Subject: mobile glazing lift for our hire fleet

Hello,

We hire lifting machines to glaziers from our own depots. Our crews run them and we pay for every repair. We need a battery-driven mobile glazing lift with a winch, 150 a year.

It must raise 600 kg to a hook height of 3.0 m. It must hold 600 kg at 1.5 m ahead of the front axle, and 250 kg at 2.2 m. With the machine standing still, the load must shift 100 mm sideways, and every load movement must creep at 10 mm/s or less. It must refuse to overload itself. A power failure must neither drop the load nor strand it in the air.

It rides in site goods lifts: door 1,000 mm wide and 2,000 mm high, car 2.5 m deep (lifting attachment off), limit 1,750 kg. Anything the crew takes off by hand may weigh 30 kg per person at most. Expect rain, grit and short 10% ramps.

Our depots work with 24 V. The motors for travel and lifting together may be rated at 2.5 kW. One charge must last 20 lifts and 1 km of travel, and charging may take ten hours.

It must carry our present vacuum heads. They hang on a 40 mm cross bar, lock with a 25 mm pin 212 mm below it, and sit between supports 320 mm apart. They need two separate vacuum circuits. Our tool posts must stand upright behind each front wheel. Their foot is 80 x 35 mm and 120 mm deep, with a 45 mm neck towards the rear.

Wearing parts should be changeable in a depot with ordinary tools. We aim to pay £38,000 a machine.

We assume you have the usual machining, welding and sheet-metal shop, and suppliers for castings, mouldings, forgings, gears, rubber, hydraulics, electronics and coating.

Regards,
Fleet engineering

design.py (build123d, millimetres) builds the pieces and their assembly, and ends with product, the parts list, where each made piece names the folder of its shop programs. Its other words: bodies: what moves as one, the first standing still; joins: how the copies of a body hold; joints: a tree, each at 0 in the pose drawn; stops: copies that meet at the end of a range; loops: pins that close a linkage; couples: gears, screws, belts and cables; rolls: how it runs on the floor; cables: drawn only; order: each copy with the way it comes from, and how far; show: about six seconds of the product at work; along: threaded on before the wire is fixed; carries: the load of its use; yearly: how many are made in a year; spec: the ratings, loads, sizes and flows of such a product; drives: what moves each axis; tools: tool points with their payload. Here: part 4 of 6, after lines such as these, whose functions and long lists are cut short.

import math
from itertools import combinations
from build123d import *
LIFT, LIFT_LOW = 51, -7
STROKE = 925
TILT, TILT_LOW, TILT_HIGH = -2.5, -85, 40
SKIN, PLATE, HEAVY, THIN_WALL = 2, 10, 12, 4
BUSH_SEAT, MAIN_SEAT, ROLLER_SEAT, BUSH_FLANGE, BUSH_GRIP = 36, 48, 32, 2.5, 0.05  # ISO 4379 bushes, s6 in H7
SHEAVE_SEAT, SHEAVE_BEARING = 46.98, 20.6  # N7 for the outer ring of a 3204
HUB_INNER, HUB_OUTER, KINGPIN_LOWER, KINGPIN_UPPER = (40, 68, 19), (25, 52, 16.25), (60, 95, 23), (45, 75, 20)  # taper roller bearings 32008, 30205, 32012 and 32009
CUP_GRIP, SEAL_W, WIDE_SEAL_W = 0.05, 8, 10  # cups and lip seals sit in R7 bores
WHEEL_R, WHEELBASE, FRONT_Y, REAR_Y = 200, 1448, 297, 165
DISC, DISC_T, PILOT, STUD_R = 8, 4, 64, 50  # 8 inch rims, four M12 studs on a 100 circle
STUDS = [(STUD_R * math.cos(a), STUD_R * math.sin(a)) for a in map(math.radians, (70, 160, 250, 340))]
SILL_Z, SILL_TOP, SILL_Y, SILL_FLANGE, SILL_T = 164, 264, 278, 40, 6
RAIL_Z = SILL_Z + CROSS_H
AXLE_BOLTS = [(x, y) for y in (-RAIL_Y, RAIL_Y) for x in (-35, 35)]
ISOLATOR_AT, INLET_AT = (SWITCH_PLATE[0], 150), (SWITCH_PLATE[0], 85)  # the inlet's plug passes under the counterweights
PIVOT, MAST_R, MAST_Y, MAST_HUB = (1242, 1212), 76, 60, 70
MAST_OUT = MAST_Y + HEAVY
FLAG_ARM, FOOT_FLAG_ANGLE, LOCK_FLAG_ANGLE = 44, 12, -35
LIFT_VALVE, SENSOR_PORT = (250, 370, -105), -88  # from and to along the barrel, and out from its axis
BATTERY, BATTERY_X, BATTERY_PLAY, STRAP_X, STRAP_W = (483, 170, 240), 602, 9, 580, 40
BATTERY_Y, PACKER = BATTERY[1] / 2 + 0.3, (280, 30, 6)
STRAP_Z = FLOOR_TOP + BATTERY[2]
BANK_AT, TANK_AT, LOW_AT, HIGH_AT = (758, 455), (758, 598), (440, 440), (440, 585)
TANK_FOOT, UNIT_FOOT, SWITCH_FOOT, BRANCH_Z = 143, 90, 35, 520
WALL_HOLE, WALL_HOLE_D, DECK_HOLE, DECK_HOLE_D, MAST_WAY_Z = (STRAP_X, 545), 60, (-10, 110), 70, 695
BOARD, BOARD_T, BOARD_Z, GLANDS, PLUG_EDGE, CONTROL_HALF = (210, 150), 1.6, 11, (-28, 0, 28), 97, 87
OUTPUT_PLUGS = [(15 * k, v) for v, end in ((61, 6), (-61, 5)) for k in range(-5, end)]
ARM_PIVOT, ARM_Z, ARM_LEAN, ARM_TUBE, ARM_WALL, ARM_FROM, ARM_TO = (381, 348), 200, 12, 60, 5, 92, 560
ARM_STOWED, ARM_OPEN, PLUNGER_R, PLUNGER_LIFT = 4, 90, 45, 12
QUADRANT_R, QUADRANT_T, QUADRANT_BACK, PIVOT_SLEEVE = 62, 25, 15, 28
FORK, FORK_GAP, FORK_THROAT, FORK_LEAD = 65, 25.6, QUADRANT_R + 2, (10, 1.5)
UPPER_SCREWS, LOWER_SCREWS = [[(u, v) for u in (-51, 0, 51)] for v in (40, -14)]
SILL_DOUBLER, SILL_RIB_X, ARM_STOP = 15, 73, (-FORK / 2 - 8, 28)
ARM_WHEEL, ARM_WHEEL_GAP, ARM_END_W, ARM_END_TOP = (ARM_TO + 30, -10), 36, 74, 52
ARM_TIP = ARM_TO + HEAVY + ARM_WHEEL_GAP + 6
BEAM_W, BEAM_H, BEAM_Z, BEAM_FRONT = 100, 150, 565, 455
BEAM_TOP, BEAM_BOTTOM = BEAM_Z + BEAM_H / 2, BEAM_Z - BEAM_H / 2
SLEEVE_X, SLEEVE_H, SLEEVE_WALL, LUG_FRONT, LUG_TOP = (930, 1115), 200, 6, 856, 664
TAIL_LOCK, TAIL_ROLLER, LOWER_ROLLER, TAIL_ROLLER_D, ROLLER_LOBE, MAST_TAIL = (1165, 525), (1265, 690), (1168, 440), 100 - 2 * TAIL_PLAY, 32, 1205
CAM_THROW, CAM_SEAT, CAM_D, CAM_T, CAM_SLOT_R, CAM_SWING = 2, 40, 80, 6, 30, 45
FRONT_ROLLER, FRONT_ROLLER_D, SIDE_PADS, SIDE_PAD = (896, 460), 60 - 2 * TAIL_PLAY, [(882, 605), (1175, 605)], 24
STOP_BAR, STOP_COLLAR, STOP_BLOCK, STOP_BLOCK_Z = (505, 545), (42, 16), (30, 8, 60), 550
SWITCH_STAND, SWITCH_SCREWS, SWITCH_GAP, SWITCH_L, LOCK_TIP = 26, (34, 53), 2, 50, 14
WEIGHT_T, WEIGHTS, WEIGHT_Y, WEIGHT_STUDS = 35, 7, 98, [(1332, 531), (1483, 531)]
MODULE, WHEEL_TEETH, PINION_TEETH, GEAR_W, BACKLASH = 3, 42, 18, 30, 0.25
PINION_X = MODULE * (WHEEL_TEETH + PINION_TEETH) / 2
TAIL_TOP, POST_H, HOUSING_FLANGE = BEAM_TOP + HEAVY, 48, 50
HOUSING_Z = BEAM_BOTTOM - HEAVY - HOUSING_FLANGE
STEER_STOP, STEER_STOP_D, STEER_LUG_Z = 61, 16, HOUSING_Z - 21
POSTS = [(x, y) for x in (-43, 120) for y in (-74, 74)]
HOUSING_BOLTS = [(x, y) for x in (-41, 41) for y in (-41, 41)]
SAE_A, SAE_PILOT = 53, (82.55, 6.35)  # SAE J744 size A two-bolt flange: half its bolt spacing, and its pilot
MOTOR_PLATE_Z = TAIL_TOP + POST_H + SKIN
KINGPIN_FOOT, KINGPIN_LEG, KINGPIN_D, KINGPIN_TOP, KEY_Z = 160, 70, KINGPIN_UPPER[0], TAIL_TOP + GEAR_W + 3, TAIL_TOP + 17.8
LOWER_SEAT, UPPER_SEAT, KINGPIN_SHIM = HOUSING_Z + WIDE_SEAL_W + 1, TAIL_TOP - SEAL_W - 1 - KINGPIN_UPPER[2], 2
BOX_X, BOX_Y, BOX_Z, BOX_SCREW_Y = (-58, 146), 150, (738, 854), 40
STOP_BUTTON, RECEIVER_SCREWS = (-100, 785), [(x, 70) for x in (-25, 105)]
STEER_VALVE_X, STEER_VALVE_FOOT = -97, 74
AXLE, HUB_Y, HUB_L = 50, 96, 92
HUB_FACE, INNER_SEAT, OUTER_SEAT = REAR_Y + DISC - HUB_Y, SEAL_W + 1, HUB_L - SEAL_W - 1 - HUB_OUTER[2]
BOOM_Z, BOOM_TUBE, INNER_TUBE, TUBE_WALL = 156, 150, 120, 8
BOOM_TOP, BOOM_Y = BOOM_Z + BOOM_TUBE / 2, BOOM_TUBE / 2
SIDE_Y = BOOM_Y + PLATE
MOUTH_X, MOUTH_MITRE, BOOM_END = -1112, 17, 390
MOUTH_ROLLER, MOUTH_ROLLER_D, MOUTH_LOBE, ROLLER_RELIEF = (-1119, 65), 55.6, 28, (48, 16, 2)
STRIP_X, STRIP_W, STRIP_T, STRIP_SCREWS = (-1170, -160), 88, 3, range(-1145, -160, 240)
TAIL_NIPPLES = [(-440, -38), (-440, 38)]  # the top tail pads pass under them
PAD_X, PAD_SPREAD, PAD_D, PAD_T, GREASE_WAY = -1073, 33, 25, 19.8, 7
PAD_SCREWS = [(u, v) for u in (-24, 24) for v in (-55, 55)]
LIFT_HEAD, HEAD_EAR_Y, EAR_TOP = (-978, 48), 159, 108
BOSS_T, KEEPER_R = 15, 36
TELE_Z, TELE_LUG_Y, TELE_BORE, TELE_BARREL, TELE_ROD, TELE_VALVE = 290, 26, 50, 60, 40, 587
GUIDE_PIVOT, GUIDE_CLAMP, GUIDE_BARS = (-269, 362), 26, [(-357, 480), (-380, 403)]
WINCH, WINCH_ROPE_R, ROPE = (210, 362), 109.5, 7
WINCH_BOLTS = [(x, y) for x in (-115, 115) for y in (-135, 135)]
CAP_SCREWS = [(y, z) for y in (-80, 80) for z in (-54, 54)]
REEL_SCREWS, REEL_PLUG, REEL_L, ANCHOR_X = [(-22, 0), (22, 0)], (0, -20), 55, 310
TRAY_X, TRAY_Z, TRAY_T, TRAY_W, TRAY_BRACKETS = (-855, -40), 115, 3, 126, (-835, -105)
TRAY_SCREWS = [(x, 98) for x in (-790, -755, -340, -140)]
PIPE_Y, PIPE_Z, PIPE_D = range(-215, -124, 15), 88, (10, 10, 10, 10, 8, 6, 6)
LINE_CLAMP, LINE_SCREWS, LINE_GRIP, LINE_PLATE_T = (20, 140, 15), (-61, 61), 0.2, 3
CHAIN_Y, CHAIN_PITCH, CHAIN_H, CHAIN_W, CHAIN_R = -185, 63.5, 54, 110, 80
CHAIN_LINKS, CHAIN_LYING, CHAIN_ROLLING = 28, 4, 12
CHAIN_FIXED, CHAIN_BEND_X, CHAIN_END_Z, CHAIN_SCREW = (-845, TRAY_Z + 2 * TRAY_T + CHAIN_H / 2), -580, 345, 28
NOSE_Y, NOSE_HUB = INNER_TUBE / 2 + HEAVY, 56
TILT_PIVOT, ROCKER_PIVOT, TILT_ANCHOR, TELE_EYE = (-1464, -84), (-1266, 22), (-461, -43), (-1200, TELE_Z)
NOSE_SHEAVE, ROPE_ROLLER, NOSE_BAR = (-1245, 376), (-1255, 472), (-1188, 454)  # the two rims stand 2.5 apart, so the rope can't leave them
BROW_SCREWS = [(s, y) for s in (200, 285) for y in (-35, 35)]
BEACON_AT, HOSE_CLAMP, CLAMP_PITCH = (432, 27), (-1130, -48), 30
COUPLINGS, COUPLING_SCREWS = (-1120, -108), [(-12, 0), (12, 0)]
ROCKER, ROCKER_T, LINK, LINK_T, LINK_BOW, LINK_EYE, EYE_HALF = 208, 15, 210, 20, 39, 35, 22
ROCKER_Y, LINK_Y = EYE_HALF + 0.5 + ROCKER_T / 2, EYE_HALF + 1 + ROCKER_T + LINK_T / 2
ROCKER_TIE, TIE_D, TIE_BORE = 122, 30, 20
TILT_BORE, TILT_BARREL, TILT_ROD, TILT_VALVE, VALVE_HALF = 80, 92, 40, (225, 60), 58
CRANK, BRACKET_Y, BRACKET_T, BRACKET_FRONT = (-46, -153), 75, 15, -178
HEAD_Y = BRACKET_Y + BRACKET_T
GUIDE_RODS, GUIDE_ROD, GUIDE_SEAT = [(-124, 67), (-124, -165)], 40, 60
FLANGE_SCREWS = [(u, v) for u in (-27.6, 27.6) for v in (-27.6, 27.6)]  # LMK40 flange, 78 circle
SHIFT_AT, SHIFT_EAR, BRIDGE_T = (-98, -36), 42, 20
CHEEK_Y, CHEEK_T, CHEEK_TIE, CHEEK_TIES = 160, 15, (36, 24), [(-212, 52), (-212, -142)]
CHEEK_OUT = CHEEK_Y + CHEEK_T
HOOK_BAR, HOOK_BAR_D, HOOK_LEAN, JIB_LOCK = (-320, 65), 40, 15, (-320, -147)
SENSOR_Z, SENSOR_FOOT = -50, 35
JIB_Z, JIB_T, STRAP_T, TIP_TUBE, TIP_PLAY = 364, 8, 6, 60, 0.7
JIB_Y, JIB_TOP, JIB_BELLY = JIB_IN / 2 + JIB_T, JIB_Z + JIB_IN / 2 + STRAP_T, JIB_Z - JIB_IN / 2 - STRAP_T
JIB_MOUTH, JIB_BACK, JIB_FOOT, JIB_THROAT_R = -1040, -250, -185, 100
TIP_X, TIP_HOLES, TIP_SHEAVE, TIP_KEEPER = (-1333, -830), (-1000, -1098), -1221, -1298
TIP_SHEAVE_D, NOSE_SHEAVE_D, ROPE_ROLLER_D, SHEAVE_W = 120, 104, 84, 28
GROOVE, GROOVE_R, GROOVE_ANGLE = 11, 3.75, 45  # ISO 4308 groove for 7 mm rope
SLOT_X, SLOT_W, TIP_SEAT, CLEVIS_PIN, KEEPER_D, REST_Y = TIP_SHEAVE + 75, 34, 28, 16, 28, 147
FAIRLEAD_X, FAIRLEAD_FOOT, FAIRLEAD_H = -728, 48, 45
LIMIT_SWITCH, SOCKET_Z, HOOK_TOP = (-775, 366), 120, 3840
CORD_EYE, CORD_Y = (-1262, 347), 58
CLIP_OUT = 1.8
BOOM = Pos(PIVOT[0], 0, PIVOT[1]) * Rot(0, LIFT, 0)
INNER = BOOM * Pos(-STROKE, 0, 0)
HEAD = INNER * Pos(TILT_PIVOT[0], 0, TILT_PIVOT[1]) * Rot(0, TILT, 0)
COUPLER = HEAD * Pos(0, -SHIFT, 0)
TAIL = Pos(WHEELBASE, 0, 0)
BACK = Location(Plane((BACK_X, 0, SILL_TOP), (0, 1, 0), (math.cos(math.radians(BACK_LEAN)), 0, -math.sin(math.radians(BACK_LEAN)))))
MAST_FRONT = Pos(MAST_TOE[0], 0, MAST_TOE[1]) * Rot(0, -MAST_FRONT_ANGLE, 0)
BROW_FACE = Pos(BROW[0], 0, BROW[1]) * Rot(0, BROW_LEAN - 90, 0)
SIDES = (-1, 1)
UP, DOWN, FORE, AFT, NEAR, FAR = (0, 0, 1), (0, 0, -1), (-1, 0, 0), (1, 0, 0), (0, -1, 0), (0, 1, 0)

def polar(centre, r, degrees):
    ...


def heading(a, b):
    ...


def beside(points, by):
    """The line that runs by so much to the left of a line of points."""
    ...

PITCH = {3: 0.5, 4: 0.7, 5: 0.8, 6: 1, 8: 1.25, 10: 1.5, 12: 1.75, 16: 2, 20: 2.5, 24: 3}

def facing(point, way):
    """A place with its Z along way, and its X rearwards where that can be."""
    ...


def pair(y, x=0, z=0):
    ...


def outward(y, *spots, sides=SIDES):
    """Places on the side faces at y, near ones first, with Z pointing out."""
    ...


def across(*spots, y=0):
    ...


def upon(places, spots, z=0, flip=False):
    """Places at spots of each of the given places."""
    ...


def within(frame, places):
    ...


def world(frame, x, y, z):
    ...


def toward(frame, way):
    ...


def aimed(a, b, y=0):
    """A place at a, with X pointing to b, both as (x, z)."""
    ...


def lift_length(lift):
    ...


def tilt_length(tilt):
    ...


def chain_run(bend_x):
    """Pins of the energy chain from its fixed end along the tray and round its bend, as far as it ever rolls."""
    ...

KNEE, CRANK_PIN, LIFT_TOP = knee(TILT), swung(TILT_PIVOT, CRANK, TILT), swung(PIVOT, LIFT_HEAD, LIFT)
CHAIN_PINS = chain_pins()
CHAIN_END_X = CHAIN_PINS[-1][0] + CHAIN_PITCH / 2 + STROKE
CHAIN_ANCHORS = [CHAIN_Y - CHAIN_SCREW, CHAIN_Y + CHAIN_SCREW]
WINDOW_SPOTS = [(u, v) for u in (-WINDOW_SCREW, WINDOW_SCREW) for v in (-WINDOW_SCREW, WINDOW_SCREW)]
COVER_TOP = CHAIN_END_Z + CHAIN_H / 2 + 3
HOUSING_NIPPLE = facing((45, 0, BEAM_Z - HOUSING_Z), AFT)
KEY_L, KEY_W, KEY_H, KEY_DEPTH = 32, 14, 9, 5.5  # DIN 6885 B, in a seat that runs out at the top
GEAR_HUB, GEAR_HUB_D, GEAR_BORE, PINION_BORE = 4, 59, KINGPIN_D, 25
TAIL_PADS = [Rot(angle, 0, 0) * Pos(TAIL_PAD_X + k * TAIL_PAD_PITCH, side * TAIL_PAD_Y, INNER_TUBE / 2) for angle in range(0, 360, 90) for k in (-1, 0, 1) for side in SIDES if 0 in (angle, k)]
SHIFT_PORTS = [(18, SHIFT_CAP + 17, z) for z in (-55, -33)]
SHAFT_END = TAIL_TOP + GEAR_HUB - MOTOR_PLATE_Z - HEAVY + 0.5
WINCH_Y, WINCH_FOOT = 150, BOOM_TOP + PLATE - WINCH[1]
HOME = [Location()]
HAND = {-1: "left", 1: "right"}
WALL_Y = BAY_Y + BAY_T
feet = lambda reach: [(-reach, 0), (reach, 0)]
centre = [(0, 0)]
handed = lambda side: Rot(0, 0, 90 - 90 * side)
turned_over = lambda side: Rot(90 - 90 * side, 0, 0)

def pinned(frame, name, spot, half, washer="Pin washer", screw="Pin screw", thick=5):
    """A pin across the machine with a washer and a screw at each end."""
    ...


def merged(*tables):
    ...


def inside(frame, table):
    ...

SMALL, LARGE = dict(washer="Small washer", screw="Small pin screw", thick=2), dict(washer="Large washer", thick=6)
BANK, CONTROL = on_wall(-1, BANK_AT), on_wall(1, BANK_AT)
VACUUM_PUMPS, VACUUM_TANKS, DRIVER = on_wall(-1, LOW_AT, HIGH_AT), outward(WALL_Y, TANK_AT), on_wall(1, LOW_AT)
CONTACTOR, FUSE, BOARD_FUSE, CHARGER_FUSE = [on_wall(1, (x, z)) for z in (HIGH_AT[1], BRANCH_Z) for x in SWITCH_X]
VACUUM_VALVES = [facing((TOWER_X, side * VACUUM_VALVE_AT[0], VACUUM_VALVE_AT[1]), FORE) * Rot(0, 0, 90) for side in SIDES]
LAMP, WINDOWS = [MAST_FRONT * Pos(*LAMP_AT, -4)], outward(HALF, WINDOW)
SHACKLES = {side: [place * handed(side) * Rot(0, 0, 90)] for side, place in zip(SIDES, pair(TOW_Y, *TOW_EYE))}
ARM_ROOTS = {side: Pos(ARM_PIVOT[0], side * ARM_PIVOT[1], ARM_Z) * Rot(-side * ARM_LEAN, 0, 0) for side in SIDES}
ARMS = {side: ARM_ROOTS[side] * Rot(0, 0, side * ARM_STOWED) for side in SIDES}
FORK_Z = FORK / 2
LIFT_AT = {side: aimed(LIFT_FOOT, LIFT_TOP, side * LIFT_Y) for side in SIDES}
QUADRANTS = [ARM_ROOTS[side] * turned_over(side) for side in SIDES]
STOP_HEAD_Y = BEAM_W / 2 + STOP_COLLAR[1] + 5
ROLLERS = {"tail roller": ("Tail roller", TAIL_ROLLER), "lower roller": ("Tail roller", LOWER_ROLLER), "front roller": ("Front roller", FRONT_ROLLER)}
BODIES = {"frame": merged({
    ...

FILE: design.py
    "Window": WINDOWS, "Window screw": upon(WINDOWS, WINDOW_SPOTS, 3), "Window nut": upon(WINDOWS, WINDOW_SPOTS, -SKIN, True),
    "Quadrant": QUADRANTS, "Arm stop": [ARM_ROOTS[side] * facing((ARM_STOP[0], side * ARM_STOP[1], -QUADRANT_T / 2), DOWN) for side in SIDES],
    "Quadrant back": pair(SILL_Y + SILL_T + QUADRANT_BACK / 2, ARM_PIVOT[0], ARM_Z),
    "Quadrant screw": [facing((ARM_PIVOT[0] + u, side * y, ARM_Z + v), (0, side * way, 0)) for side in SIDES
                       for y, way, row in ((SILL_Y + SILL_T + QUADRANT_BACK, 1, UPPER_SCREWS), (SILL_Y - SILL_DOUBLER, -1, LOWER_SCREWS)) for u, v in row],
}, *[pinned(Location(), "Nose pin", at, MAST_OUT) for at in (TAIL_ROLLER, FRONT_ROLLER)], pinned(Location(), "Cam pin", LOWER_ROLLER, MAST_OUT + CAM_T))}

for side, hand in HAND.items():
    arm, plunger = ARMS[side], [ARMS[side] * Pos(PLUNGER_R, 0, FORK_Z)]
    front, rear, hub = [outward(y, (x, WHEEL_R), sides=[side]) for x, y in ((0, FRONT_Y), (WHEELBASE, REAR_Y), (WHEELBASE, HUB_Y))]
    BODIES[f"{hand} wheel"] = {"Half shaft": upon(front, centre, DISC), "Rim": front, "Front tyre": front, "Wheel nut": upon(front, STUDS, DISC + DISC_T)}
    BODIES[f"{hand} rear wheel"] = {"Rear hub": hub, "Inner hub cup": upon(hub, centre, INNER_SEAT), "Hub bearing cup": upon(hub, centre, OUTER_SEAT), "Inner hub seal": hub,
                                    "Hub seal": upon(hub, centre, HUB_L - SEAL_W), "Wheel stud": upon(hub, STUDS, HUB_FACE - HEAVY, True),
                                    "Rim": rear, "Rear tyre": rear, "Wheel nut": upon(rear, STUDS, DISC + DISC_T)}
    BODIES[f"{hand} arm"] = {"Arm": [arm], "Arm fork": [arm], "Arm end": [arm], "Wheel bracket": [arm],
                             "Pivot sleeve": upon([arm], centre, -FORK_GAP / 2), "Arm bolt": upon([arm], centre, FORK_Z), "Arm nut": upon([arm], centre, -FORK_Z, True), "Plunger body": plunger,
                             "Wheel sleeve": [arm * facing((ARM_TO + HEAVY, 0, ARM_WHEEL[1]), AFT)], "Arm wheel screw": [arm * facing((ARM_TIP, 0, ARM_WHEEL[1]), AFT)]}
    BODIES[f"{hand} plunger"] = {"Plunger pin": plunger}
    BODIES[f"{hand} arm wheel"] = {"Arm wheel": [arm * facing((ARM_WHEEL[0], 0, ARM_WHEEL[1]), AFT)]}
    BODIES[f"{hand} barrel"] = {"Lift barrel": [LIFT_AT[side]], "Pressure sensor": [LIFT_AT[side] * facing((LIFT_VALVE[0], 0, SENSOR_PORT), FORE)]}
    BODIES[f"{hand} rod"] = dict.fromkeys(("Lift rod", "Lift eye"), [LIFT_AT[side] * Pos(lift_length(LIFT), 0, 0)])
    BODIES[f"{hand} shackle"] = {"Shackle": SHACKLES[side], "Shackle pin": SHACKLES[side]}

MOTOR = [TAIL * Pos(PINION_X, 0, MOTOR_PLATE_Z + HEAVY)]
PINION = [TAIL * Pos(PINION_X, 0, TAIL_TOP + GEAR_HUB) * Rot(0, 0, 180 / PINION_TEETH)]
WEIGHT_OUT = WEIGHT_Y + WEIGHTS * WEIGHT_T
HUBS = outward(HUB_Y, (WHEELBASE, WHEEL_R))
LOWER_BEARING, UPPER_BEARING = [TAIL * Pos(0, 0, LOWER_SEAT)], [TAIL * Pos(0, 0, UPPER_SEAT)]
HOUSING = [TAIL * Pos(0, 0, HOUSING_Z)]
BUTTON_AT, STEER_VALVE = [TAIL * facing((BOX_X[1], *STOP_BUTTON), AFT)], [TAIL * Pos(STEER_VALVE_X, 0, TAIL_TOP)]
BODIES["tail"] = {
    "Tail beam": [Pos(0, 0, BEAM_Z)], "Hanger": pair((BEAM_W + HEAVY) / 2), "Weight boss": outward(BEAM_W / 2 + HEAVY, *WEIGHT_STUDS),
    "Stop bar": across(STOP_BAR), "Stop collar": outward(BEAM_W / 2, STOP_BAR), "Pin washer": outward(STOP_HEAD_Y - 5, STOP_BAR), "Stop screw": outward(STOP_HEAD_Y, STOP_BAR),
    "Stop block": outward(BEAM_W / 2, (SLEEVE_X[1], STOP_BLOCK_Z)), "Upper deck": [TAIL * Pos(0, 0, BEAM_TOP)], "Lower deck": [TAIL * Pos(0, 0, BEAM_BOTTOM - HEAVY)],
    "Counterweight": [Pos(0, side * (WEIGHT_Y + (k + 0.5) * WEIGHT_T), 0) for k in range(WEIGHTS) for side in SIDES],
    "Weight stud": outward(WEIGHT_OUT + 30, *WEIGHT_STUDS), "Weight washer": outward(WEIGHT_OUT, *WEIGHT_STUDS), "Weight nut": outward(WEIGHT_OUT + 4, *WEIGHT_STUDS),
    "Kingpin housing": HOUSING, "Housing bolt": upon(HOUSING, HOUSING_BOLTS, 0, True), "Grease nipple": [HOUSING[0] * HOUSING_NIPPLE],
    "Steering stop": upon(HOUSING, [(STEER_STOP, 0)], HOUSING_FLANGE, True),
    "Lower kingpin cup": LOWER_BEARING, "Lower kingpin seal": HOUSING, "Kingpin cup": UPPER_BEARING, "Kingpin seal": [TAIL * Pos(0, 0, TAIL_TOP - SEAL_W - 0.5)],
    "Post": upon([TAIL], POSTS, TAIL_TOP), "Gear guard": [TAIL], "Motor plate": [TAIL * Pos(0, 0, MOTOR_PLATE_Z)], "Post screw": upon([TAIL], POSTS, MOTOR_PLATE_Z + HEAVY),
    "Steering motor": MOTOR, "Motor screw": upon(MOTOR, [(0, -SAE_A), (0, SAE_A)], 14),
    "Steering valve": STEER_VALVE, "Foot screw": upon(STEER_VALVE, [(0, -STEER_VALVE_FOOT), (0, STEER_VALVE_FOOT)], 6),
    "Steering cover": [TAIL], "Stop guard": [TAIL * Pos(BOX_X[1], STOP_BUTTON[0] + side * 34, STOP_BUTTON[1]) for side in SIDES],
    "Cover screw": [TAIL * facing((x, side * BOX_SCREW_Y, MOTOR_PLATE_Z + HEAVY / 2), way) for x, way in zip(BOX_X, (FORE, AFT)) for side in SIDES],
    "Stop button": BUTTON_AT, "Button nut": upon(BUTTON_AT, centre, -SKIN, True),
    "Receiver": [TAIL * Pos(40, RECEIVER_SCREWS[0][1], BOX_Z[1])], "Receiver screw": upon([TAIL], RECEIVER_SCREWS, BOX_Z[1] - SKIN, True)}
BODIES["steering"] = {
    "Kingpin": [TAIL], "Rear axle": across((WHEELBASE, WHEEL_R)), "Steering lug": [TAIL * Pos(0, 0, STEER_LUG_Z)], "Lower kingpin cone": LOWER_BEARING, "Kingpin cone": UPPER_BEARING,
    "Kingpin shim": upon(UPPER_BEARING, centre, -KINGPIN_SHIM), "Kingpin spacer": upon(UPPER_BEARING, centre, KINGPIN_UPPER[2]),
    "Key": [TAIL * Pos(GEAR_BORE / 2 - KEY_DEPTH, 0, KEY_Z)],
    "Steering gear": [TAIL * Pos(0, 0, TAIL_TOP)], "Large washer": [TAIL * Pos(0, 0, TAIL_TOP + GEAR_HUB + GEAR_W)], "Pin screw": [TAIL * Pos(0, 0, TAIL_TOP + GEAR_HUB + GEAR_W + 6)],
    "Inner hub cone": upon(HUBS, centre, INNER_SEAT), "Hub bearing cone": upon(HUBS, centre, OUTER_SEAT),
    "Axle washer": upon(HUBS, centre, OUTER_SEAT + HUB_OUTER[2]), "Axle nut": upon(HUBS, centre, HUB_L + 4)}
BODIES["pinion"] = {"Motor shaft": [MOTOR[0] * Rot(0, 0, 180 / PINION_TEETH)], "Pinion": PINION, "Pin washer": upon(PINION, centre, 0, True), "Pin screw": upon(PINION, centre, -5, True)}
BODIES.update({body: {name: across(at), "Flanged bush": outward(MAST_Y - BUSH_FLANGE - 0.5, at)} for body, (name, at) in ROLLERS.items()})
BODIES["tail pin"] = {"Ball lock pin": outward(MAST_OUT, TAIL_LOCK, sides=[-1])}


def chain_links(first, last):
    links = [BOOM * aimed(*CHAIN_PINS[k - 1:k + 1], CHAIN_Y) for k in range(first, last + 1)]
    return {"Chain link": links, "Chain pin": [link * place for link in links for place in outward(CHAIN_W / 2 - 4.75, (0, 0))]}


PAD_COVERS = [*outward(SIDE_Y, (PAD_X, BOOM_Z)), Pos(PAD_X, 0, BOOM_TOP + PLATE)]
PAD_SPOTS = [(0, -PAD_SPREAD), (0, PAD_SPREAD)]
KEEPERS = outward(SIDE_Y + PLATE + BOSS_T, (0, 0))
WINCH_AT, END_CAP = [Pos(WINCH[0], 0, WINCH[1])], [facing((BOOM_END, 0, BOOM_Z), AFT)]
WINCH_MOTOR = [facing((WINCH[0], -WINCH_Y - 28, WINCH[1]), NEAR) * Rot(0, 0, -90)]
FIXED_END = [Pos(CHAIN_FIXED[0] + CHAIN_PITCH / 2, CHAIN_Y, TRAY_Z)]
LINE_CLAMPS = [Pos(x, PIPE_Y[3], PIPE_Z) for x in TRAY_BRACKETS]
BODIES["boom"] = merged(inside(BOOM, {
    "Boom tube": [Pos(0, 0, BOOM_Z)], "Boom side": pair(BOOM_Y + PLATE / 2), "Doubler": pair(SIDE_Y + PLATE / 2), "Pivot boss": pair(SIDE_Y + PLATE + BOSS_T / 2),
    "Pivot pin": across((0, 0)), "Keeper": KEEPERS, "Pin screw": upon(KEEPERS, centre, 6), "Flag screw": upon(KEEPERS, feet(KEEPER_R), 6),
    "Head ear": pair(HEAD_EAR_Y + HEAVY / 2, *LIFT_HEAD), "Head shelf": pair((SIDE_Y + HEAD_EAR_Y) / 2, LIFT_HEAD[0], EAR_TOP),
    "Gusset": [Pos(LIFT_HEAD[0], side * SIDE_Y, EAR_TOP) * handed(side) for side in SIDES],
    "Telescope lug": pair(TELE_LUG_Y + PLATE / 2), "Telescope barrel": [Pos(0, 0, TELE_Z) * Rot(0, 0, 180)], "Telescope valve": outward(TELE_BARREL / 2, (-TELE_VALVE, TELE_Z), sides=[-1]),
    "Winch deck": [Pos(WINCH[0], 0, BOOM_TOP)],
    "Winch frame": WINCH_AT, "Winch motor": WINCH_MOTOR, "Winch valve": [Pos(WINCH[0], -245, WINCH[1] + 48)], "Motor screw": upon(WINCH_MOTOR, [(0, -SAE_A), (0, SAE_A)], 14),
    "Winch bolt": upon([Pos(WINCH[0], 0, BOOM_TOP)], WINCH_BOLTS, 0, True), "End cap": END_CAP, "Cap screw": upon(END_CAP, CAP_SCREWS, 3),
    "Boom sensor": END_CAP, "Plate screw": upon(END_CAP, REEL_SCREWS, 3),
    "Pad seat": [Pos(PAD_X, 0, BOOM_TOP)], "Pad cover": PAD_COVERS, "Wear pad": upon(PAD_COVERS, PAD_SPOTS, -5 - PAD_T), "Pad disc": upon(PAD_COVERS, PAD_SPOTS, -5),
    "Pad screw": upon(PAD_COVERS, PAD_SCREWS, HEAVY),
    "Adjuster": upon(PAD_COVERS, PAD_SPOTS, 23), "Adjuster nut": upon(PAD_COVERS, PAD_SPOTS, HEAVY), "Grease nipple": [*upon(PAD_COVERS, centre, HEAVY), *upon(HOME, TAIL_NIPPLES, BOOM_TOP)],
    "Guide plate": pair(SIDE_Y + 3), "Guide bar": across(*GUIDE_BARS), "Guide screw": outward(SIDE_Y + 6, GUIDE_PIVOT, polar(GUIDE_PIVOT, GUIDE_CLAMP, -90), *GUIDE_BARS),
    "Tray rail": [Pos(0, -SIDE_Y - 3, 0)], "Tray bracket": [Pos(x, 0, 0) for x in TRAY_BRACKETS], "Chain tray": [Pos(0, CHAIN_Y, TRAY_Z)],
    "Line clamp": [*LINE_CLAMPS, *[clamp * Rot(0, 180, 0) for clamp in LINE_CLAMPS]], "Line plate": upon(LINE_CLAMPS, centre, -LINE_CLAMP[2], True),
    "Line screw": upon(LINE_CLAMPS, [(0, y) for y in LINE_SCREWS], -LINE_CLAMP[2] - LINE_PLATE_T, True),
    "Tray screw": outward(SIDE_Y + 6, *TRAY_SCREWS, sides=[-1]), "Chain shim": upon(FIXED_END, centre, TRAY_T), "Chain screw": upon(FIXED_END, [(0, -CHAIN_SCREW), (0, CHAIN_SCREW)], 0, True),
}), pinned(BOOM, "Lift pin", LIFT_HEAD, HEAD_EAR_Y + HEAVY, **LARGE), pinned(BOOM, "Telescope pin", (0, TELE_Z), TELE_LUG_Y + PLATE),
    pinned(BOOM, "Roller pin", MOUTH_ROLLER, SIDE_Y), chain_links(1, CHAIN_LYING))
BODIES["drum"] = {"Winch drum": within(BOOM, across(WINCH))}
BODIES["mouth roller"] = inside(BOOM, {"Mouth roller": across(MOUTH_ROLLER), "Roller bush": outward(BOOM_Y - 30.5, MOUTH_ROLLER)})
ROLLING = range(CHAIN_LYING + 1, CHAIN_LYING + CHAIN_ROLLING + 1)
BODIES.update({f"chain link {k}": chain_links(k, k) for k in ROLLING})

BEACON = [BROW_FACE * facing((BEACON_AT[0], CHAIN_Y - CHAIN_W / 2 - 8, -BEACON_AT[1]), NEAR)]
STRIP = [facing((0, 0, BOOM_Z - INNER_TUBE / 2), DOWN)]
BODIES["inner boom"] = merged(inside(INNER, {
    "Inner tube": [Pos(0, 0, BOOM_Z)], **dict.fromkeys(("Tail pad", "Tail shim"), within(Pos(0, 0, BOOM_Z), TAIL_PADS)), "Wire anchor": [Pos(ANCHOR_X, 0, BOOM_Z)],
    "Wear strip": STRIP, "Strip screw": upon(STRIP, [(x, 0) for x in STRIP_SCREWS], STRIP_T),
    "Nose plate": pair(NOSE_Y - HEAVY / 2), "Nose doubler": pair((INNER_TUBE - HEAVY) / 2), "Nose web": [BROW_FACE], "Nose hub": across(TILT_PIVOT), "Flanged bush": outward(NOSE_Y, TILT_PIVOT),
    "Nose bar": across(NOSE_BAR), "Bar screw": outward(NOSE_Y, NOSE_BAR),
    "Sheave bearing cone": across(NOSE_SHEAVE, ROPE_ROLLER, y=SHEAVE_BEARING / 2), "Nose spacer": outward(SHEAVE_BEARING / 2, NOSE_SHEAVE, ROPE_ROLLER),
    "Rocker spacer": outward(ROCKER_Y + ROCKER_T / 2 + 0.2, ROCKER_PIVOT), **dict.fromkeys(("Telescope rod", "Telescope eye"), [Pos(TELE_EYE[0], 0, TELE_Z) * Rot(0, 0, 180)]),
    "Hose cover": HOME, "Brow screw": upon([BROW_FACE], BROW_SCREWS, 3), "Chain screw": [Pos(CHAIN_END_X, y, COVER_TOP) for y in CHAIN_ANCHORS],
    "Vacuum couplings": [Pos(*COUPLINGS, COVER_TOP - 3)], "Coupling screw": upon([Pos(*COUPLINGS, COVER_TOP)], COUPLING_SCREWS),
    "Hose clamp": outward(NOSE_Y, HOSE_CLAMP, sides=[-1]), "Clamp screw": outward(NOSE_Y + 26, HOSE_CLAMP, sides=[-1]),
    "Beacon": BEACON, "Beacon nut": upon(BEACON, centre, -3, True),
}), *[pinned(INNER, "Nose pin", spot, NOSE_Y) for spot in (TELE_EYE, ROCKER_PIVOT, TILT_ANCHOR)], *[pinned(INNER, "Nose axle", spot, NOSE_Y, **SMALL) for spot in (NOSE_SHEAVE, ROPE_ROLLER)],
    chain_links(ROLLING[-1] + 1, CHAIN_LINKS))
BODIES["nose sheave"] = inside(INNER, {"Nose sheave": across(NOSE_SHEAVE), "Sheave bearing cup": across(NOSE_SHEAVE, y=SHEAVE_BEARING / 2), "Circlip": across(NOSE_SHEAVE, y=-SHEAVE_BEARING / 2)})
BODIES["rope roller"] = inside(INNER, {"Rope roller": across(ROPE_ROLLER), "Sheave bearing cup": across(ROPE_ROLLER, y=SHEAVE_BEARING / 2), "Circlip": across(ROPE_ROLLER, y=-SHEAVE_BEARING / 2)})

ROCKER_AT, LINK_AT, TILT_AT = INNER * aimed(ROCKER_PIVOT, KNEE), INNER * aimed(CRANK_PIN, KNEE), INNER * aimed(TILT_ANCHOR, KNEE)
BODIES["rocker"] = inside(ROCKER_AT, {"Rocker": pair(ROCKER_Y), "Rocker tie": across((ROCKER_TIE, 10)), "Rocker bush": outward(ROCKER_Y - ROCKER_T / 2, (0, 0)),
                                      "Knee bush": outward(ROCKER_Y - ROCKER_T / 2, (ROCKER, 0))})
BODIES["link"] = merged(inside(LINK_AT, {"Link": pair(LINK_Y), "Link tie": across((LINK * 0.6, 2 - LINK_BOW)), "Link bush": outward(LINK_Y - LINK_T / 2, (0, 0), (LINK, 0))}),
                        pinned(INNER, "Knee pin", KNEE, LINK_Y + LINK_T / 2, **LARGE))
BODIES["tilt barrel"] = {"Tilt barrel": [TILT_AT], "Tilt valve": [TILT_AT * Pos(TILT_VALVE[0], 0, TILT_VALVE[1])]}
BODIES["tilt rod"] = dict.fromkeys(("Tilt rod", "Tilt eye"), [TILT_AT * Pos(tilt_length(TILT), 0, 0)])

GUIDE_BUSHES, SENSOR = outward(HEAD_Y, *GUIDE_RODS), [facing((BRACKET_FRONT + 4, 0, SENSOR_Z), FORE)]
BODIES["head"] = merged(inside(HEAD, {
    "Bracket plate": pair(BRACKET_Y + BRACKET_T / 2), "Bracket web": [Pos(BRACKET_FRONT + 4, 0, 0)], "Guide bush": GUIDE_BUSHES, "Bush screw": upon(GUIDE_BUSHES, FLANGE_SCREWS, 4.5),
    "Shift barrel": [Pos(SHIFT_AT[0], 0, SHIFT_AT[1])], "Shift screw": upon(outward(HEAD_Y + 8, SHIFT_AT, sides=[-1]), feet(SHIFT_EAR)),
    "Hose fitting": [Pos(SHIFT_AT[0], 0, SHIFT_AT[1]) * facing(port, AFT) for port in SHIFT_PORTS], "Gyroscope": SENSOR, "Sensor screw": upon(SENSOR, feet(SENSOR_FOOT), 3),
}), pinned(HEAD, "Head pin", (0, 0), HEAD_Y), pinned(HEAD, "Crank pin", CRANK, HEAD_Y, **LARGE))

LOCK_FLAG = [place * Rot(0, 0, LOCK_FLAG_ANGLE) for place in outward(CHEEK_OUT, JIB_LOCK, sides=[-1])]
FAIRLEAD, SWITCH, JIB_SOCKET = [Pos(FAIRLEAD_X, 0, JIB_TOP)], outward(JIB_Y, LIMIT_SWITCH, sides=[1]), [facing((JIB_BACK, 0, SOCKET_Z), AFT)]
SHEAVE_AT, KEEPER_AT, TIP_PIN_AT = [(x, JIB_Z) for x in (TIP_SHEAVE, TIP_KEEPER, TIP_HOLES[0])]
BODIES["coupler"] = merged(inside(COUPLER, {
    "Cheek": pair(CHEEK_Y + CHEEK_T / 2), "Cheek tie": across(*CHEEK_TIES), "Shift bridge": [Pos(0, CHEEK_OUT + BRIDGE_T / 2, 0)],
    "Shift rod": [Pos(SHIFT_AT[0], 0, SHIFT_AT[1])], "Rod screw": outward(CHEEK_OUT + BRIDGE_T, SHIFT_AT, sides=[1]),
    "Lock pin": across(JIB_LOCK, y=4), "Flag": LOCK_FLAG, "Lock handle": upon(LOCK_FLAG, centre, 6), "Flag screw": upon(LOCK_FLAG, [(FLAG_ARM, 0)], 6),
    "Jib socket": JIB_SOCKET, "Jib plug": JIB_SOCKET, "Jib side": pair(JIB_Y - JIB_T / 2), "Top strap": HOME, "Belly strap": HOME, "Jib collar": [Pos(JIB_MOUTH, 0, JIB_Z)], "Tip boss": outward(JIB_Y, TIP_PIN_AT),
    "Hook bar": across(HOOK_BAR), "Bar cap": outward(CHEEK_OUT + 1, HOOK_BAR), "Lock tube": across(JIB_LOCK), "Jib rest": pair(REST_Y),
    "Jib gusset": [Pos(x, side * JIB_Y, z) * Rot(0, turn, 0) * Pos(-HOOK_BAR_D / 2, 0, 0) * turned_over(side) for side in SIDES for (x, z), turn in ((JIB_LOCK, 0), (HOOK_BAR, -90))],
    "Tip tube": [Pos(0, 0, JIB_Z)], "Cord eye": outward(TIP_TUBE / 2, CORD_EYE, sides=[1]),
    "Sheave bearing cone": across(SHEAVE_AT, y=SHEAVE_BEARING / 2), "Tip spacer": outward(SHEAVE_BEARING / 2 + 0.1, SHEAVE_AT),
    "Fairlead": FAIRLEAD, "Tray screw": upon(FAIRLEAD, feet(FAIRLEAD_FOOT), 6), "Limit switch": SWITCH, "Sensor screw": upon(SWITCH, feet(SWITCH_FOOT), 3),
}), *[pinned(COUPLER, "Guide rod", spot, CHEEK_OUT, **LARGE) for spot in GUIDE_RODS], pinned(COUPLER, "Tip axle", SHEAVE_AT, TIP_TUBE / 2))
BODIES["tip sheave"] = inside(COUPLER, {"Tip sheave": across(SHEAVE_AT), "Sheave bearing cup": across(SHEAVE_AT, y=SHEAVE_BEARING / 2), "Circlip": across(SHEAVE_AT, y=-SHEAVE_BEARING / 2)})
for name, (x, z), y in (("Tip pin", TIP_PIN_AT, JIB_Y + PLATE), ("Keeper pin", KEEPER_AT, TIP_TUBE / 2)):
    BODIES[name.lower()] = inside(COUPLER, {name: outward(y, (x, z), sides=[1]), "Spring clip": [Pos(x, -y - CLIP_OUT, z)]})
BODIES["keeper roller"] = inside(COUPLER, {"Keeper roller": across(KEEPER_AT, y=TIP_TUBE / 2 - THIN_WALL - 1)})

TIP_ROPE_R, NOSE_ROPE_R = [d / 2 - GROOVE + ROPE / 2 + 0.5 for d in (TIP_SHEAVE_D, NOSE_SHEAVE_D)]
on_sheave = lambda angle: (polar(SHEAVE_AT, TIP_ROPE_R, angle)[0], 0, polar(SHEAVE_AT, TIP_ROPE_R, angle)[1])
FALL = world(COUPLER, *on_sheave(180 + LIFT + TILT))
CORD_FALL = world(COUPLER, CORD_EYE[0], CORD_Y, CORD_EYE[1])
HOOK, CORD_END = [Pos(x, y, HOOK_TOP) for x, y, _ in (FALL, CORD_FALL)]
BODIES["hook block"] = {"Rope eye": [HOOK * Rot(0, 0, 90)], "Swivel": [HOOK]}
BODIES["limit weight"] = {"Limit weight": [CORD_END]}
BODIES["hook"] = {"Hook": [HOOK]}

AT = merged(*BODIES.values())

# ======== Product

S355, S235, DC01, C45, ALLOY, FREE_CUTTING = "structural steel S355", "mild steel S235", "steel DC01", "steel C45", "alloy steel 42CrMo4", "free-cutting steel 11SMnPb30"
ORANGE, BLUE, BLACK, GREY, RED, ZINC = "#f59a23 paint", "#2b2f8f paint", "#16181d paint", "#414a57 paint", "#c8203c paint", "zinc steel"


def made(material, finish, *names):
    planned = {"Lock pin": [thread(10, (0, 0, CHEEK_OUT + 4), DOWN, 20)], "Lock handle": [thread(10, (0, 0, -6), DOWN, 18, True)],
               "Weight boss": [thread(20, (0, 0, 0), UP, WEIGHT_Y - BEAM_W / 2 - HEAVY)]}
    return {name: {"folder": name.lower().replace(" ", "_"), "material": material, "finish": finish, **({"threads": planned[name]} if name in planned else {})} for name in names}


def standard(size, *names):
    return {name: {"bought": size, "finish": "steel" if size.startswith("ISO2338") else ZINC} for name in names}


def unit(what, *parts):
    """A bought unit of parts (name, material, finish, grams, threads...)."""
    return {name: {"bought": what, "material": material, "finish": finish, "grams": grams, **({"threads": list(threads)} if threads else {})} for name, material, finish, grams, *threads in parts}


def thread(d, start, way, length, male=False, pitch=None):
    return {"male": male, "d": d, "pitch": pitch or PITCH[d], "from": list(start), "to": list(Vector(*start) + Vector(*way) * length)}


def copies(name, body=None, *which):
    """Names of a piece's copies: all, those of one body, or some of those by their order there."""
    owners = [owner for owner, table in BODIES.items() for _ in table.get(name, [])]
    found = [f"{name}-{k}" for k, owner in enumerate(owners, 1) if body in (None, owner)]
    return [found[k] for k in which] if which else found


def joined(how, a, *others, every=False):
    """Joins copies side by side, or each to each."""
    listed = lambda x: copies(x) if isinstance(x, str) else x
    out = []
    for first, second in ((listed(a), listed(b)) for b in others):
        count = max(len(first), len(second))
        pairs = [(x, y) for x in first for y in second] if every else [(first[k * len(first) // count], second[k * len(second) // count]) for k in range(count)]
        out += [[x, y, how] for x, y in pairs]
    return out


def weld(*names, **words):
    return joined("weld", *names, **words)  # MAG fillet welds; the cowl's seams are TIG welded, and they and the rail sleeves are ground flush


def press(*names):
    return joined("press", *names)


def place_of(copy):
    name, number = copy.rsplit("-", 1)
    return AT[name][int(number) - 1]


def put(what, way=UP, travel=600, frame=Location()):
    return [{"put": copies(what) if isinstance(what, str) and what in AT else [what] if isinstance(what, str) else what, "from": toward(frame, way), "travel": travel}]


def from_sides(what, travel=400):
    """Each copy comes from its own side of the machine."""
    names = copies(what) if isinstance(what, str) else what
    return put(names[:len(names) // 2], NEAR, travel) + put(names[len(names) // 2:], FAR, travel)


def along_axis(what, travel=60):
    """Screws, nuts, washers and bushes come along their own Z; those that point the same way share a step."""
    ways = {}
    for copy in copies(what) if isinstance(what, str) else what:
        ways.setdefault(tuple(round(v, 5) + 0 for v in toward(place_of(copy), UP)), []).append(copy)
    return [{"put": names, "from": way, "travel": travel} for way, names in ways.items()]


def steps(*lists):
    return [step for part in lists for step in part]


def group(name, *lists):
    return [{"group": name, "steps": steps(*lists)}]


def path(what, *moves, frame=Location()):
    return [{"put": [what] if isinstance(what, str) else what, "path": [toward(frame, move) for move in moves]}]


def pin_in(pin, washer="Pin washer", screw="Pin screw"):
    """A pin, then the washers and screws that lie on its axis."""
    axis = Axis(place_of(pin).position, FAR)
    on_axis = lambda name: [c for c in copies(name) if (place_of(c).position - axis.position).cross(axis.direction).length < 0.1]
    return steps(put([pin], NEAR, 500), along_axis(on_axis(washer)), along_axis(on_axis(screw)))


def hinge(name, on, moves, at, axis=FAR, span=None, **words):
    return {"name": name, "type": "hinge", "on": on, "moves": moves, "at": at, "axis": axis, **({"range": span} if span else {}), **words}


def slide(name, on, moves, at, axis, span, **words):
    return {"name": name, "type": "slide", "on": on, "moves": moves, "at": at, "axis": axis, "range": span, **words}


def spot(frame, point, y=0):
    return world(frame, point[0], y, point[1])


def cable(d, finish, *legs):
    """Each leg is a body, its frame and points in that frame."""
    stations = [(body, Vector(*world(frame, *point))) for body, frame, *points in legs for point in points]
    ways = [(b[1] - a[1]).normalized() for a, b in zip(stations, stations[1:])]
    return {"d": d, "finish": finish, "through": [[body, list(point), list((u + v).normalized())] for (body, point), u, v in zip(stations, ways[:1] + ways, ways + ways[-1:])]}


def chain_angles(drawn_in):
    """How far each rolling link's hinge has turned when the telescope is drawn in by so much."""
    def bends(bend_x):
        pins = chain_run(bend_x)
        ways = [heading(a, b) for a, b in zip(pins, pins[1:])]
        return pins[-1][0], [(b - a + 90) % 360 - 90 for a, b in zip(ways, ways[1:])][CHAIN_LYING - 1:]
    end, drawn = bends(CHAIN_BEND_X)
    bend_x = CHAIN_BEND_X
    for _ in range(8):
        bend_x += (end + drawn_in - bends(bend_x)[0]) / 2
    return {k: now - then for k, now, then in zip(ROLLING, bends(bend_x)[1], drawn)}, dict(zip(ROLLING, drawn))


def telescope_moves(*depths):
    return [{"move": {"telescope": -depth, **{f"chain {k}": angle for k, angle in chain_angles(depth)[0].items() if k not in (ROLLING[0], ROLLING[-2])}}, "seconds": 0.07, "steady": True} for depth in depths]


FLOOR = Location()
DEPTHS = [*[k * CHAIN_PITCH for k in range(math.ceil(STROKE / CHAIN_PITCH))], STROKE]
CHAIN_BODY = {k: "boom" if k <= CHAIN_LYING else f"chain link {k}" if k in ROLLING else "inner boom" for k in range(1, CHAIN_LINKS + 1)}


def wire(d, finish, *points):
    return cable(d, finish, on_frame(*points))


def on_frame(*points):
    return ("frame", FLOOR, *points)


def lying(points, y, aside=0):
    """Points (x, z) in the plane at y, moved aside within it."""
    return [(x, y, z) for x, z in beside(points, aside)]


def from_gland(side, v, output=None):
    """From an output's plug, or the plug beside a gland, out through that gland."""
    u0, v0 = (side * PLUG_EDGE, v) if output is None else OUTPUT_PLUGS[output]
    return ("frame", CONTROL[0], (u0, v0, BOARD_Z + 8), (u0 + side * 9, v0, 36), (side * 122, v, 42), (side * 146, v, 42))


def tail_loop(y):
    return [(985, y, 440), (975, y, 310), (1010, y, 265), (1042, y, 320), (1060, y, 490), (1080, y, 565)]


def from_valve(n):
    """Hose n of the valve bank, through the bulkhead and out at the tower's back; the two to the tail hang in a loop there, for its travel."""
    x, z = BANK_AT[0] + 100 - 40 * (n // 2), BANK_AT[1] + SIDES[n % 2] * 16
    lane_y, lane_z = 12 * (n % 4), 13 * (n // 4)
    return on_frame((x + 6, -WALL_Y - 73, z), (x + 24, -262 - lane_y, z + 22), (x + 62, -258 - lane_y, 505 + lane_z), (965, -222 - lane_y, 520 + lane_z),
                    *tail_loop(-150 - lane_y) * (n < 2), (1110, -140 - lane_y, 565 + lane_z))


def trunk(dy=0, aside=0):
    return [on_frame(*lying(TRUNK, dy - 170, aside)), ("boom", BOOM, (50, dy - 170, PIPE_Z - aside), (-20, dy - 170, PIPE_Z - aside))]


def outer_trunk(dy=0, aside=0):
    return [on_frame(*lying(OUTER_TRUNK, dy - 135, aside), (1522 - aside, dy - 190, 1186)), ("boom", BOOM, (74, dy - 195, 235 - aside))]


def to_telescope(aside=0):
    return ("boom", BOOM, (-45, -108, 257 + aside), (-140, -58, 256 + aside), (-300, -56, 252 + aside))


def to_winch(dy=0):
    return ("boom", BOOM, (-22, dy - 205, 316), (-41, dy - 215, 395), (-1, dy - 230, 463), (111, dy - 242, 497))


def boom_line(k):
    """Line k forward under the tray, back through the chain, and out under the hose cover."""
    y, lane = PIPE_Y[k], 12 * (k - 3)
    links = [(CHAIN_BODY[n], BOOM * aimed(*CHAIN_PINS[n - 1:n + 1], CHAIN_Y + lane), (CHAIN_PITCH / 2, 0, 0)) for n in (1, *range(CHAIN_LYING, ROLLING[-1] + 2), CHAIN_LINKS - 1, CHAIN_LINKS)]
    front = [(-700, y, PIPE_Z), (-810, y, PIPE_Z), (-868, y, PIPE_Z), (-903, (y + CHAIN_Y + lane) / 2, 118), (-868, CHAIN_Y + lane, CHAIN_FIXED[1])]
    return [("boom", BOOM, *[(-85, y, PIPE_Z), (-130, y, PIPE_Z)] * (k < 5), *front), *links, ("inner boom", INNER, (CHAIN_END_X - 90, CHAIN_Y + lane, CHAIN_END_Z))]


def down_nose(k):
    """Under the hose cover to the fork in front of the rocker's pin."""
    aside = SIDES[k % 2] * 10
    return ("inner boom", INNER, *[(x, y - 22 * (k // 2), z) for (x, z), y in zip(beside(NOSE_RUN, aside), (-150, -115, -88, -86))])


def to_tilt(side):
    z = HOSE_CLAMP[1] + side * (CLAMP_PITCH + 2) / 2
    return ("inner boom", INNER, (-1300, -86, z + 8), (HOSE_CLAMP[0] - 40, -NOSE_Y - 13, z), (HOSE_CLAMP[0] + 40, -NOSE_Y - 13, z), (-940, -76, -100 + side * 11), (-800, -58, -108 + side * 11))


def to_shift(side):
    return [("inner boom", INNER, (-1372 - side * 10, -112, -80 + side * 4)), ("head", HEAD, (45, -124, -80 + side * 11), (-5, SHIFT_PORTS[0][1], -80 + side * 11))]


def vacuum_line(k, finish):
    """From a vacuum valve up the mast, coiled across to the boom, and on to its coupling."""
    side, y = SIDES[k], 12 + 24 * k
    start, end = Vector(*world(MAST_FRONT, 480, y, 40)), Vector(*world(BOOM, -290, y, 45))
    along = Plane(start, FAR, end - start)
    turns = [along.from_local_coords((*polar((0, 0), 19, 90 * n), (end - start).length * n / 28)) for n in range(29)]
    return cable(6, finish, on_frame(world(VACUUM_VALVES[k], 0, side * 28, 20), (922, side * 82, 668), (920, side * 68, 692), (920, side * 32, 699), (938, side * 9, MAST_WAY_Z),
                                     (975, side * 7, MAST_WAY_Z), (1060, y, 850)),
                 ("frame", MAST_FRONT, (465, y, -45), (480, y, -5)), on_frame(*turns[1:15]), ("boom", FLOOR, *turns[15:]), ("boom", BOOM, (-350, y, 55), (-450, -40, 36 - 8 * k), (-560, PIPE_Y[5 + k], 55)),
                 *boom_line(5 + k), ("inner boom", INNER, (COUPLINGS[0] + 55, COUPLINGS[1] + side * 10 - 8, 322), (COUPLINGS[0] + 20, COUPLINGS[1] + side * 10, 311)))


def to_isolator(d):
    """Through the right wall, across under the front roller and through the bulkhead."""
    return [(582 + d, 225, 548 + d), (582 + d, 160, 548 + d), (720, 120 + d, 470), (838, 108 + d, 446), (885 + d, 85, 402), (890 + d, -85, 402), (922, -135 - d, 440), (962, -165 - d, 455),
            (1005, -240 - d, 435), world(BACK, ISOLATOR_AT[0] - d, ISOLATOR_AT[1], -55)]


def from_inlet(d):
    return [world(BACK, INLET_AT[0] - d, INLET_AT[1], -40), (1000, -258 - d, 372), (982, -275 - d, 470), (990, -200 - d, 545)]


def to_axle(d):
    """From the traction controller under the pump motor and down through the deck."""
    return [(400, 288 + d, 376), (300, 225 + d, 385), (200, 160 + d, 385), (40, 120 + d, 385), (DECK_HOLE[0], DECK_HOLE[1] + d, 357), (-55, 85 + d, 334)]


def stud(place, u, v, height):
    return world(place, u, v, height + 14)


HOSE, RED_WIRE, BLACK_WIRE = "black rubber", "red plastic", "black plastic"
PLUS, LINK_RIGHT, LINK_LEFT, MINUS = [(BATTERY_X - BATTERY[0] / 2 + 35, y, STRAP_Z + 18) for y in (BATTERY_Y + 50, BATTERY_Y - 50, 50 - BATTERY_Y, -50 - BATTERY_Y)]
LIVE, SWITCHED = [stud(CONTACTOR[0], 0, v, 70) for v in (-16, 16)]
DRIVER_STUDS = [stud(DRIVER[0], u, 35, 55) for u in (-54, -18, 18, 54)]
TRUNK = [(1183, 640), (1203, 720), (1240, 790), (1309, 846), (1408, 893), (1469, 987), (1466, 1081), (1412, 1166)]
OUTER_TRUNK = [*TRUNK[:3], (1309, 842), (1410, 882), (1491, 935), (1536, 1052)]
NOSE_RUN = [(-1150, 322), (-1255, 257), (-1346, 140), (-1372, 45)]
MAST_RUN = [(1215, 775), (1180, 835), (1090, 850), (1030, 868)]
SENSOR_PLUG = (LIFT_VALVE[0] - 72, 0, SENSOR_PORT)
ACROSS_BAY = [(570, 215, 528), (568, 150, 528), (565, 90, 462), (565, -90, 462), (568, -150, 525), (572, -215, 528)]

PIECES = {
    **made(S355, ORANGE, "Floor", "Left sill", "Right sill", "Sill doubler", "Sill rib", "Front cross tube", "Rear cross tube", "Upright", "Rail", "Rail sleeve", "Front plate", "Cowl tab", "Tow lug",
           "Battery stop", "Bulkhead", "Sleeve", "Sleeve lug", "Pad bridge", "Tower back", "Mast plate", "Mast front", "Mast back", "Mast hub", "Foot ear", "Foot shelf", "Gusset", "Hood rail",
           "Bay wall", "Deck", "Arm", "Arm fork", "Arm end", "Tail beam", "Stop block", "Hanger", "Weight boss", "Upper deck", "Lower deck", "Kingpin", "Steering lug", "Rear axle", "Motor plate",
           "Boom tube", "Boom side", "Doubler", "Pivot boss", "Head ear", "Head shelf", "Telescope lug", "Winch deck", "Pad seat", "Rocker", "Rocker tie", "Link",
           "Link tie", "Bracket plate", "Bracket web", "Cheek", "Cheek tie", "Shift bridge"),
    **made(S235, ORANGE, "Left shell", "Right shell", "Front hoop", "Rear hoop", "Wheel bracket", "End cap"),
    **made(DC01, BLUE, "Hood", "Cowl top", "Left cowl", "Right cowl", "Left panel", "Right panel"),
    **made(DC01, BLACK, "Remote tray", "Steering cover", "Gear guard", "Hose cover", "Hose guide", "Chain tray"),
    **made(S235, BLACK, "Stop guard", "Tray rail", "Tray bracket", "Top strap", "Belly strap", "Battery strap"),
    **made(S355, BLACK, "Jib side", "Jib collar", "Tip boss", "Hook bar", "Bar cap", "Lock tube", "Jib gusset", "Jib rest"),
    **made(S355, ZINC, "Quadrant", "Quadrant back", "Inner tube", "Wire anchor", "Nose plate", "Nose doubler", "Nose web", "Nose hub", "Tip tube", "Kingpin housing", "Rear hub"),
    **made(S235, ZINC, "Counterweight", "Keeper", "Flag", "Pad cover", "Pad disc", "Guide plate", "Chain shim", "Switch plate", "Switch bracket", "Pad backing", "Tail shim", "Line plate"),
    **made(C45, ZINC, "Tail roller", "Front roller", "Roller cam", "Stop collar", "Rope roller", "Keeper roller", "Pivot sleeve", "Nose sheave", "Tip sheave"),
    **made(C45, "blackened steel", "Steering gear", "Pinion"),
    **made(ALLOY, "blackened steel", "Mouth roller"),
    **made("stainless spring steel 301", "steel", "Wear strip"),
    **made(FREE_CUTTING, ZINC, "Wheel sleeve", "Kingpin spacer", "Axle washer", "Post", "Guide bar", "Nose bar", "Nose spacer", "Tip spacer",
           "Rocker spacer", "Pin washer", "Large washer", "Lock handle"),
    **made(ALLOY, ZINC, "Pivot pin", "Foot pin", "Lift pin", "Nose pin", "Head pin", "Crank pin", "Knee pin", "Telescope pin", "Roller pin", "Nose axle", "Tip axle", "Lock pin", "Cam pin", "Stop bar"),
    **made(ALLOY, "chrome", "Guide rod"),
    **made("acetal (POM)", "black plastic", "Wear pad", "Tail pad", "Sleeve pad", "Line clamp"),
    **made("acrylic", "#22262c plastic", "Window"),
    **made("FR4", "green plastic", "Control board"),
    **made(S355, ORANGE, "Foot gusset"),
    **standard("ISO7380 M6x12", "Cover screw", "Chain screw", "Coupling screw", "Tray screw", "Plate screw", "Bracket screw"),
    **standard("ISO7380 M5x12", "Window screw", "Cap screw", "Strip screw"),
    **standard("ISO7380 M10x20", "Pin screw"),
    **standard("ISO7380 M8x16", "Flag screw", "Small pin screw", "Guide screw", "Cam screw"),
    **standard("ISO7380 M8x20", "Shift screw"),
    **standard("ISO7380 M8x12", "Brow screw"),
    **standard("ISO4762 M6x12", "Unit screw", "Lamp screw", "Receiver screw"),
    **standard("ISO4762 M6x10", "Sensor screw", "Earth screw"),
    **standard("ISO4762 M10x35", "Quadrant screw"),
    **standard("ISO4762 M10x16", "Arm stop"),
    **standard("ISO4762 M8x80", "Strap screw"),
    **standard("ISO4762 M6x20", "Pad screw"),
    **standard("ISO4762 M8x16", "Bush screw", "Foot screw"),
    **standard("ISO4762 M3x8", "Board screw"),
    **standard("ISO4762 M4x12", "Lid screw"),
    **standard("ISO4762 M6x40", "Line screw"),
    **standard("ISO4017 M10x20", "Stop screw"),
    **standard("ISO4762 M10x75", "Post screw"),
    **standard("ISO4762 M12x30", "Motor screw"),
    **standard("ISO4762 M12x55", "Arm wheel screw"),
    **standard("ISO4017 M12x130", "Axle bolt"),
    **standard("ISO4017 M8x25", "Bar screw"),
    **standard("ISO4017 M8x35", "Clamp screw"),
    **standard("ISO4762 M12x35", "Wheel stud"),
    **standard("ISO4017 M16x90", "Arm bolt"),
    **standard("ISO4017 M10x60", "Housing bolt"),
    **standard("ISO4017 M10x40", "Rod screw"),
    **standard("ISO4017 M12x25", "Winch bolt"),
    **standard("ISO4032 M12", "Wheel nut"),
    **standard("ISO4035 M12", "Adjuster nut"),
    **standard("ISO4035 M20", "Beacon nut"),
    **standard("ISO7040 M5", "Window nut"),
    **standard("ISO7040 M16", "Arm nut"),
    **standard("ISO7040 M20", "Axle nut", "Weight nut"),
    **standard("ISO2338 16x70", "Steering stop"),
    **standard("ROD M20x310", "Weight stud"),
    **standard("ISO4026 M12x25", "Adjuster"),
    **unit("traction motor 24 V 1.2 kW with 40:1 differential axle for 2.5 t and spring-applied brake",
           ("Drive axle", "cast iron", BLACK, 37000, *[thread(12, (x, y, RAIL_Z - WHEEL_R), DOWN, 28) for x, y in AXLE_BOLTS]), ("Traction motor", "steel", "aluminium", 15000),
           ("Half shaft", "steel", BLACK, 2000, *[thread(12, (x, y, 0), UP, 26, True) for x, y in STUDS])),
    **unit("8 inch steel wheel with puncture-proof 400 mm tyre", ("Rim", "steel", "#b9c0c6 paint", 3800), ("Front tyre", "rubber", "black rubber", 14000), ("Rear tyre", "rubber", "black rubber", 18000)),
    **unit("hydraulic cylinder 63/40 x 475 with counterbalance valve, lowering screw and a gauge port on its load side",
           ("Lift barrel", "steel", BLACK, 16500, thread(14, (LIFT_VALVE[0], 0, SENSOR_PORT), AFT, 15, pitch=1.5)), ("Lift rod", "steel", "chrome", 7200), ("Lift eye", "steel", BLACK, 1300)),
    **unit("pressure sensor 25 MPa, 24 V, CAN, M14 x 1.5", ("Pressure sensor", "stainless steel 304", "steel", 110, thread(14, (0, 0, 0), DOWN, 12, True, 1.5))),
    **unit("boom length and angle sensor, draw wire 1.25 m, 24 V, CAN", ("Boom sensor", "aluminium", "black plastic", 420, *[thread(6, (u, v, 0), DOWN, 12) for u, v in REEL_SCREWS])),
    **unit("inductive proximity switch M12 x 1, flush, 24 V, 4 mm, NPN open collector, normally open", *[(name, "brass", "nickel", 28, thread(12, (0, 0, 0), UP, SWITCH_L - 8, True, 1)) for name in ("Tail switch", "Pin switch")]),
    **unit("lock nut M12 x 1", ("Switch nut", "brass", "nickel", 4, thread(12, (0, 0, 0), UP, 4, pitch=1))),
    **unit("two-axis inclination sensor 24 V, CAN", ("Level sensor", "aluminium", "black plastic", 130)),
    **unit("hydraulic cylinder 50/40 x 925 with holding valve and 15 MPa port relief", ("Telescope barrel", "steel", BLACK, 9000), ("Telescope rod", "steel", "chrome", 10900),
           ("Telescope eye", "steel", BLACK, 1900), ("Telescope valve", "steel", ZINC, 1300)),
    **unit("hydraulic cylinder 80/40 x 285 with holding valve", ("Tilt barrel", "steel", BLACK, 12400), ("Tilt rod", "steel", "chrome", 5800),
           ("Tilt eye", "steel", BLACK, 2300), ("Tilt valve", "steel", ZINC, 1300)),
    **unit("hydraulic cylinder 40/22 x 110, flanged", ("Shift barrel", "steel", BLACK, 3200, *[thread(12, port, FORE, 12, pitch=1.5) for port in SHIFT_PORTS]),
           ("Shift rod", "steel", "chrome", 850, thread(10, (0, CHEEK_OUT, 0), NEAR, 24))),
    **unit("hose end with stud M12 x 1.5", ("Hose fitting", "steel", ZINC, 70, thread(12, (0, 0, 0), DOWN, 10, True, 1.5))),
    **unit("orbital hydraulic motor 100 cc, SAE A", ("Steering motor", "cast iron", BLACK, 5200), ("Motor shaft", "steel", "steel", 450, thread(10, (0, 0, SHAFT_END), UP, 20))),
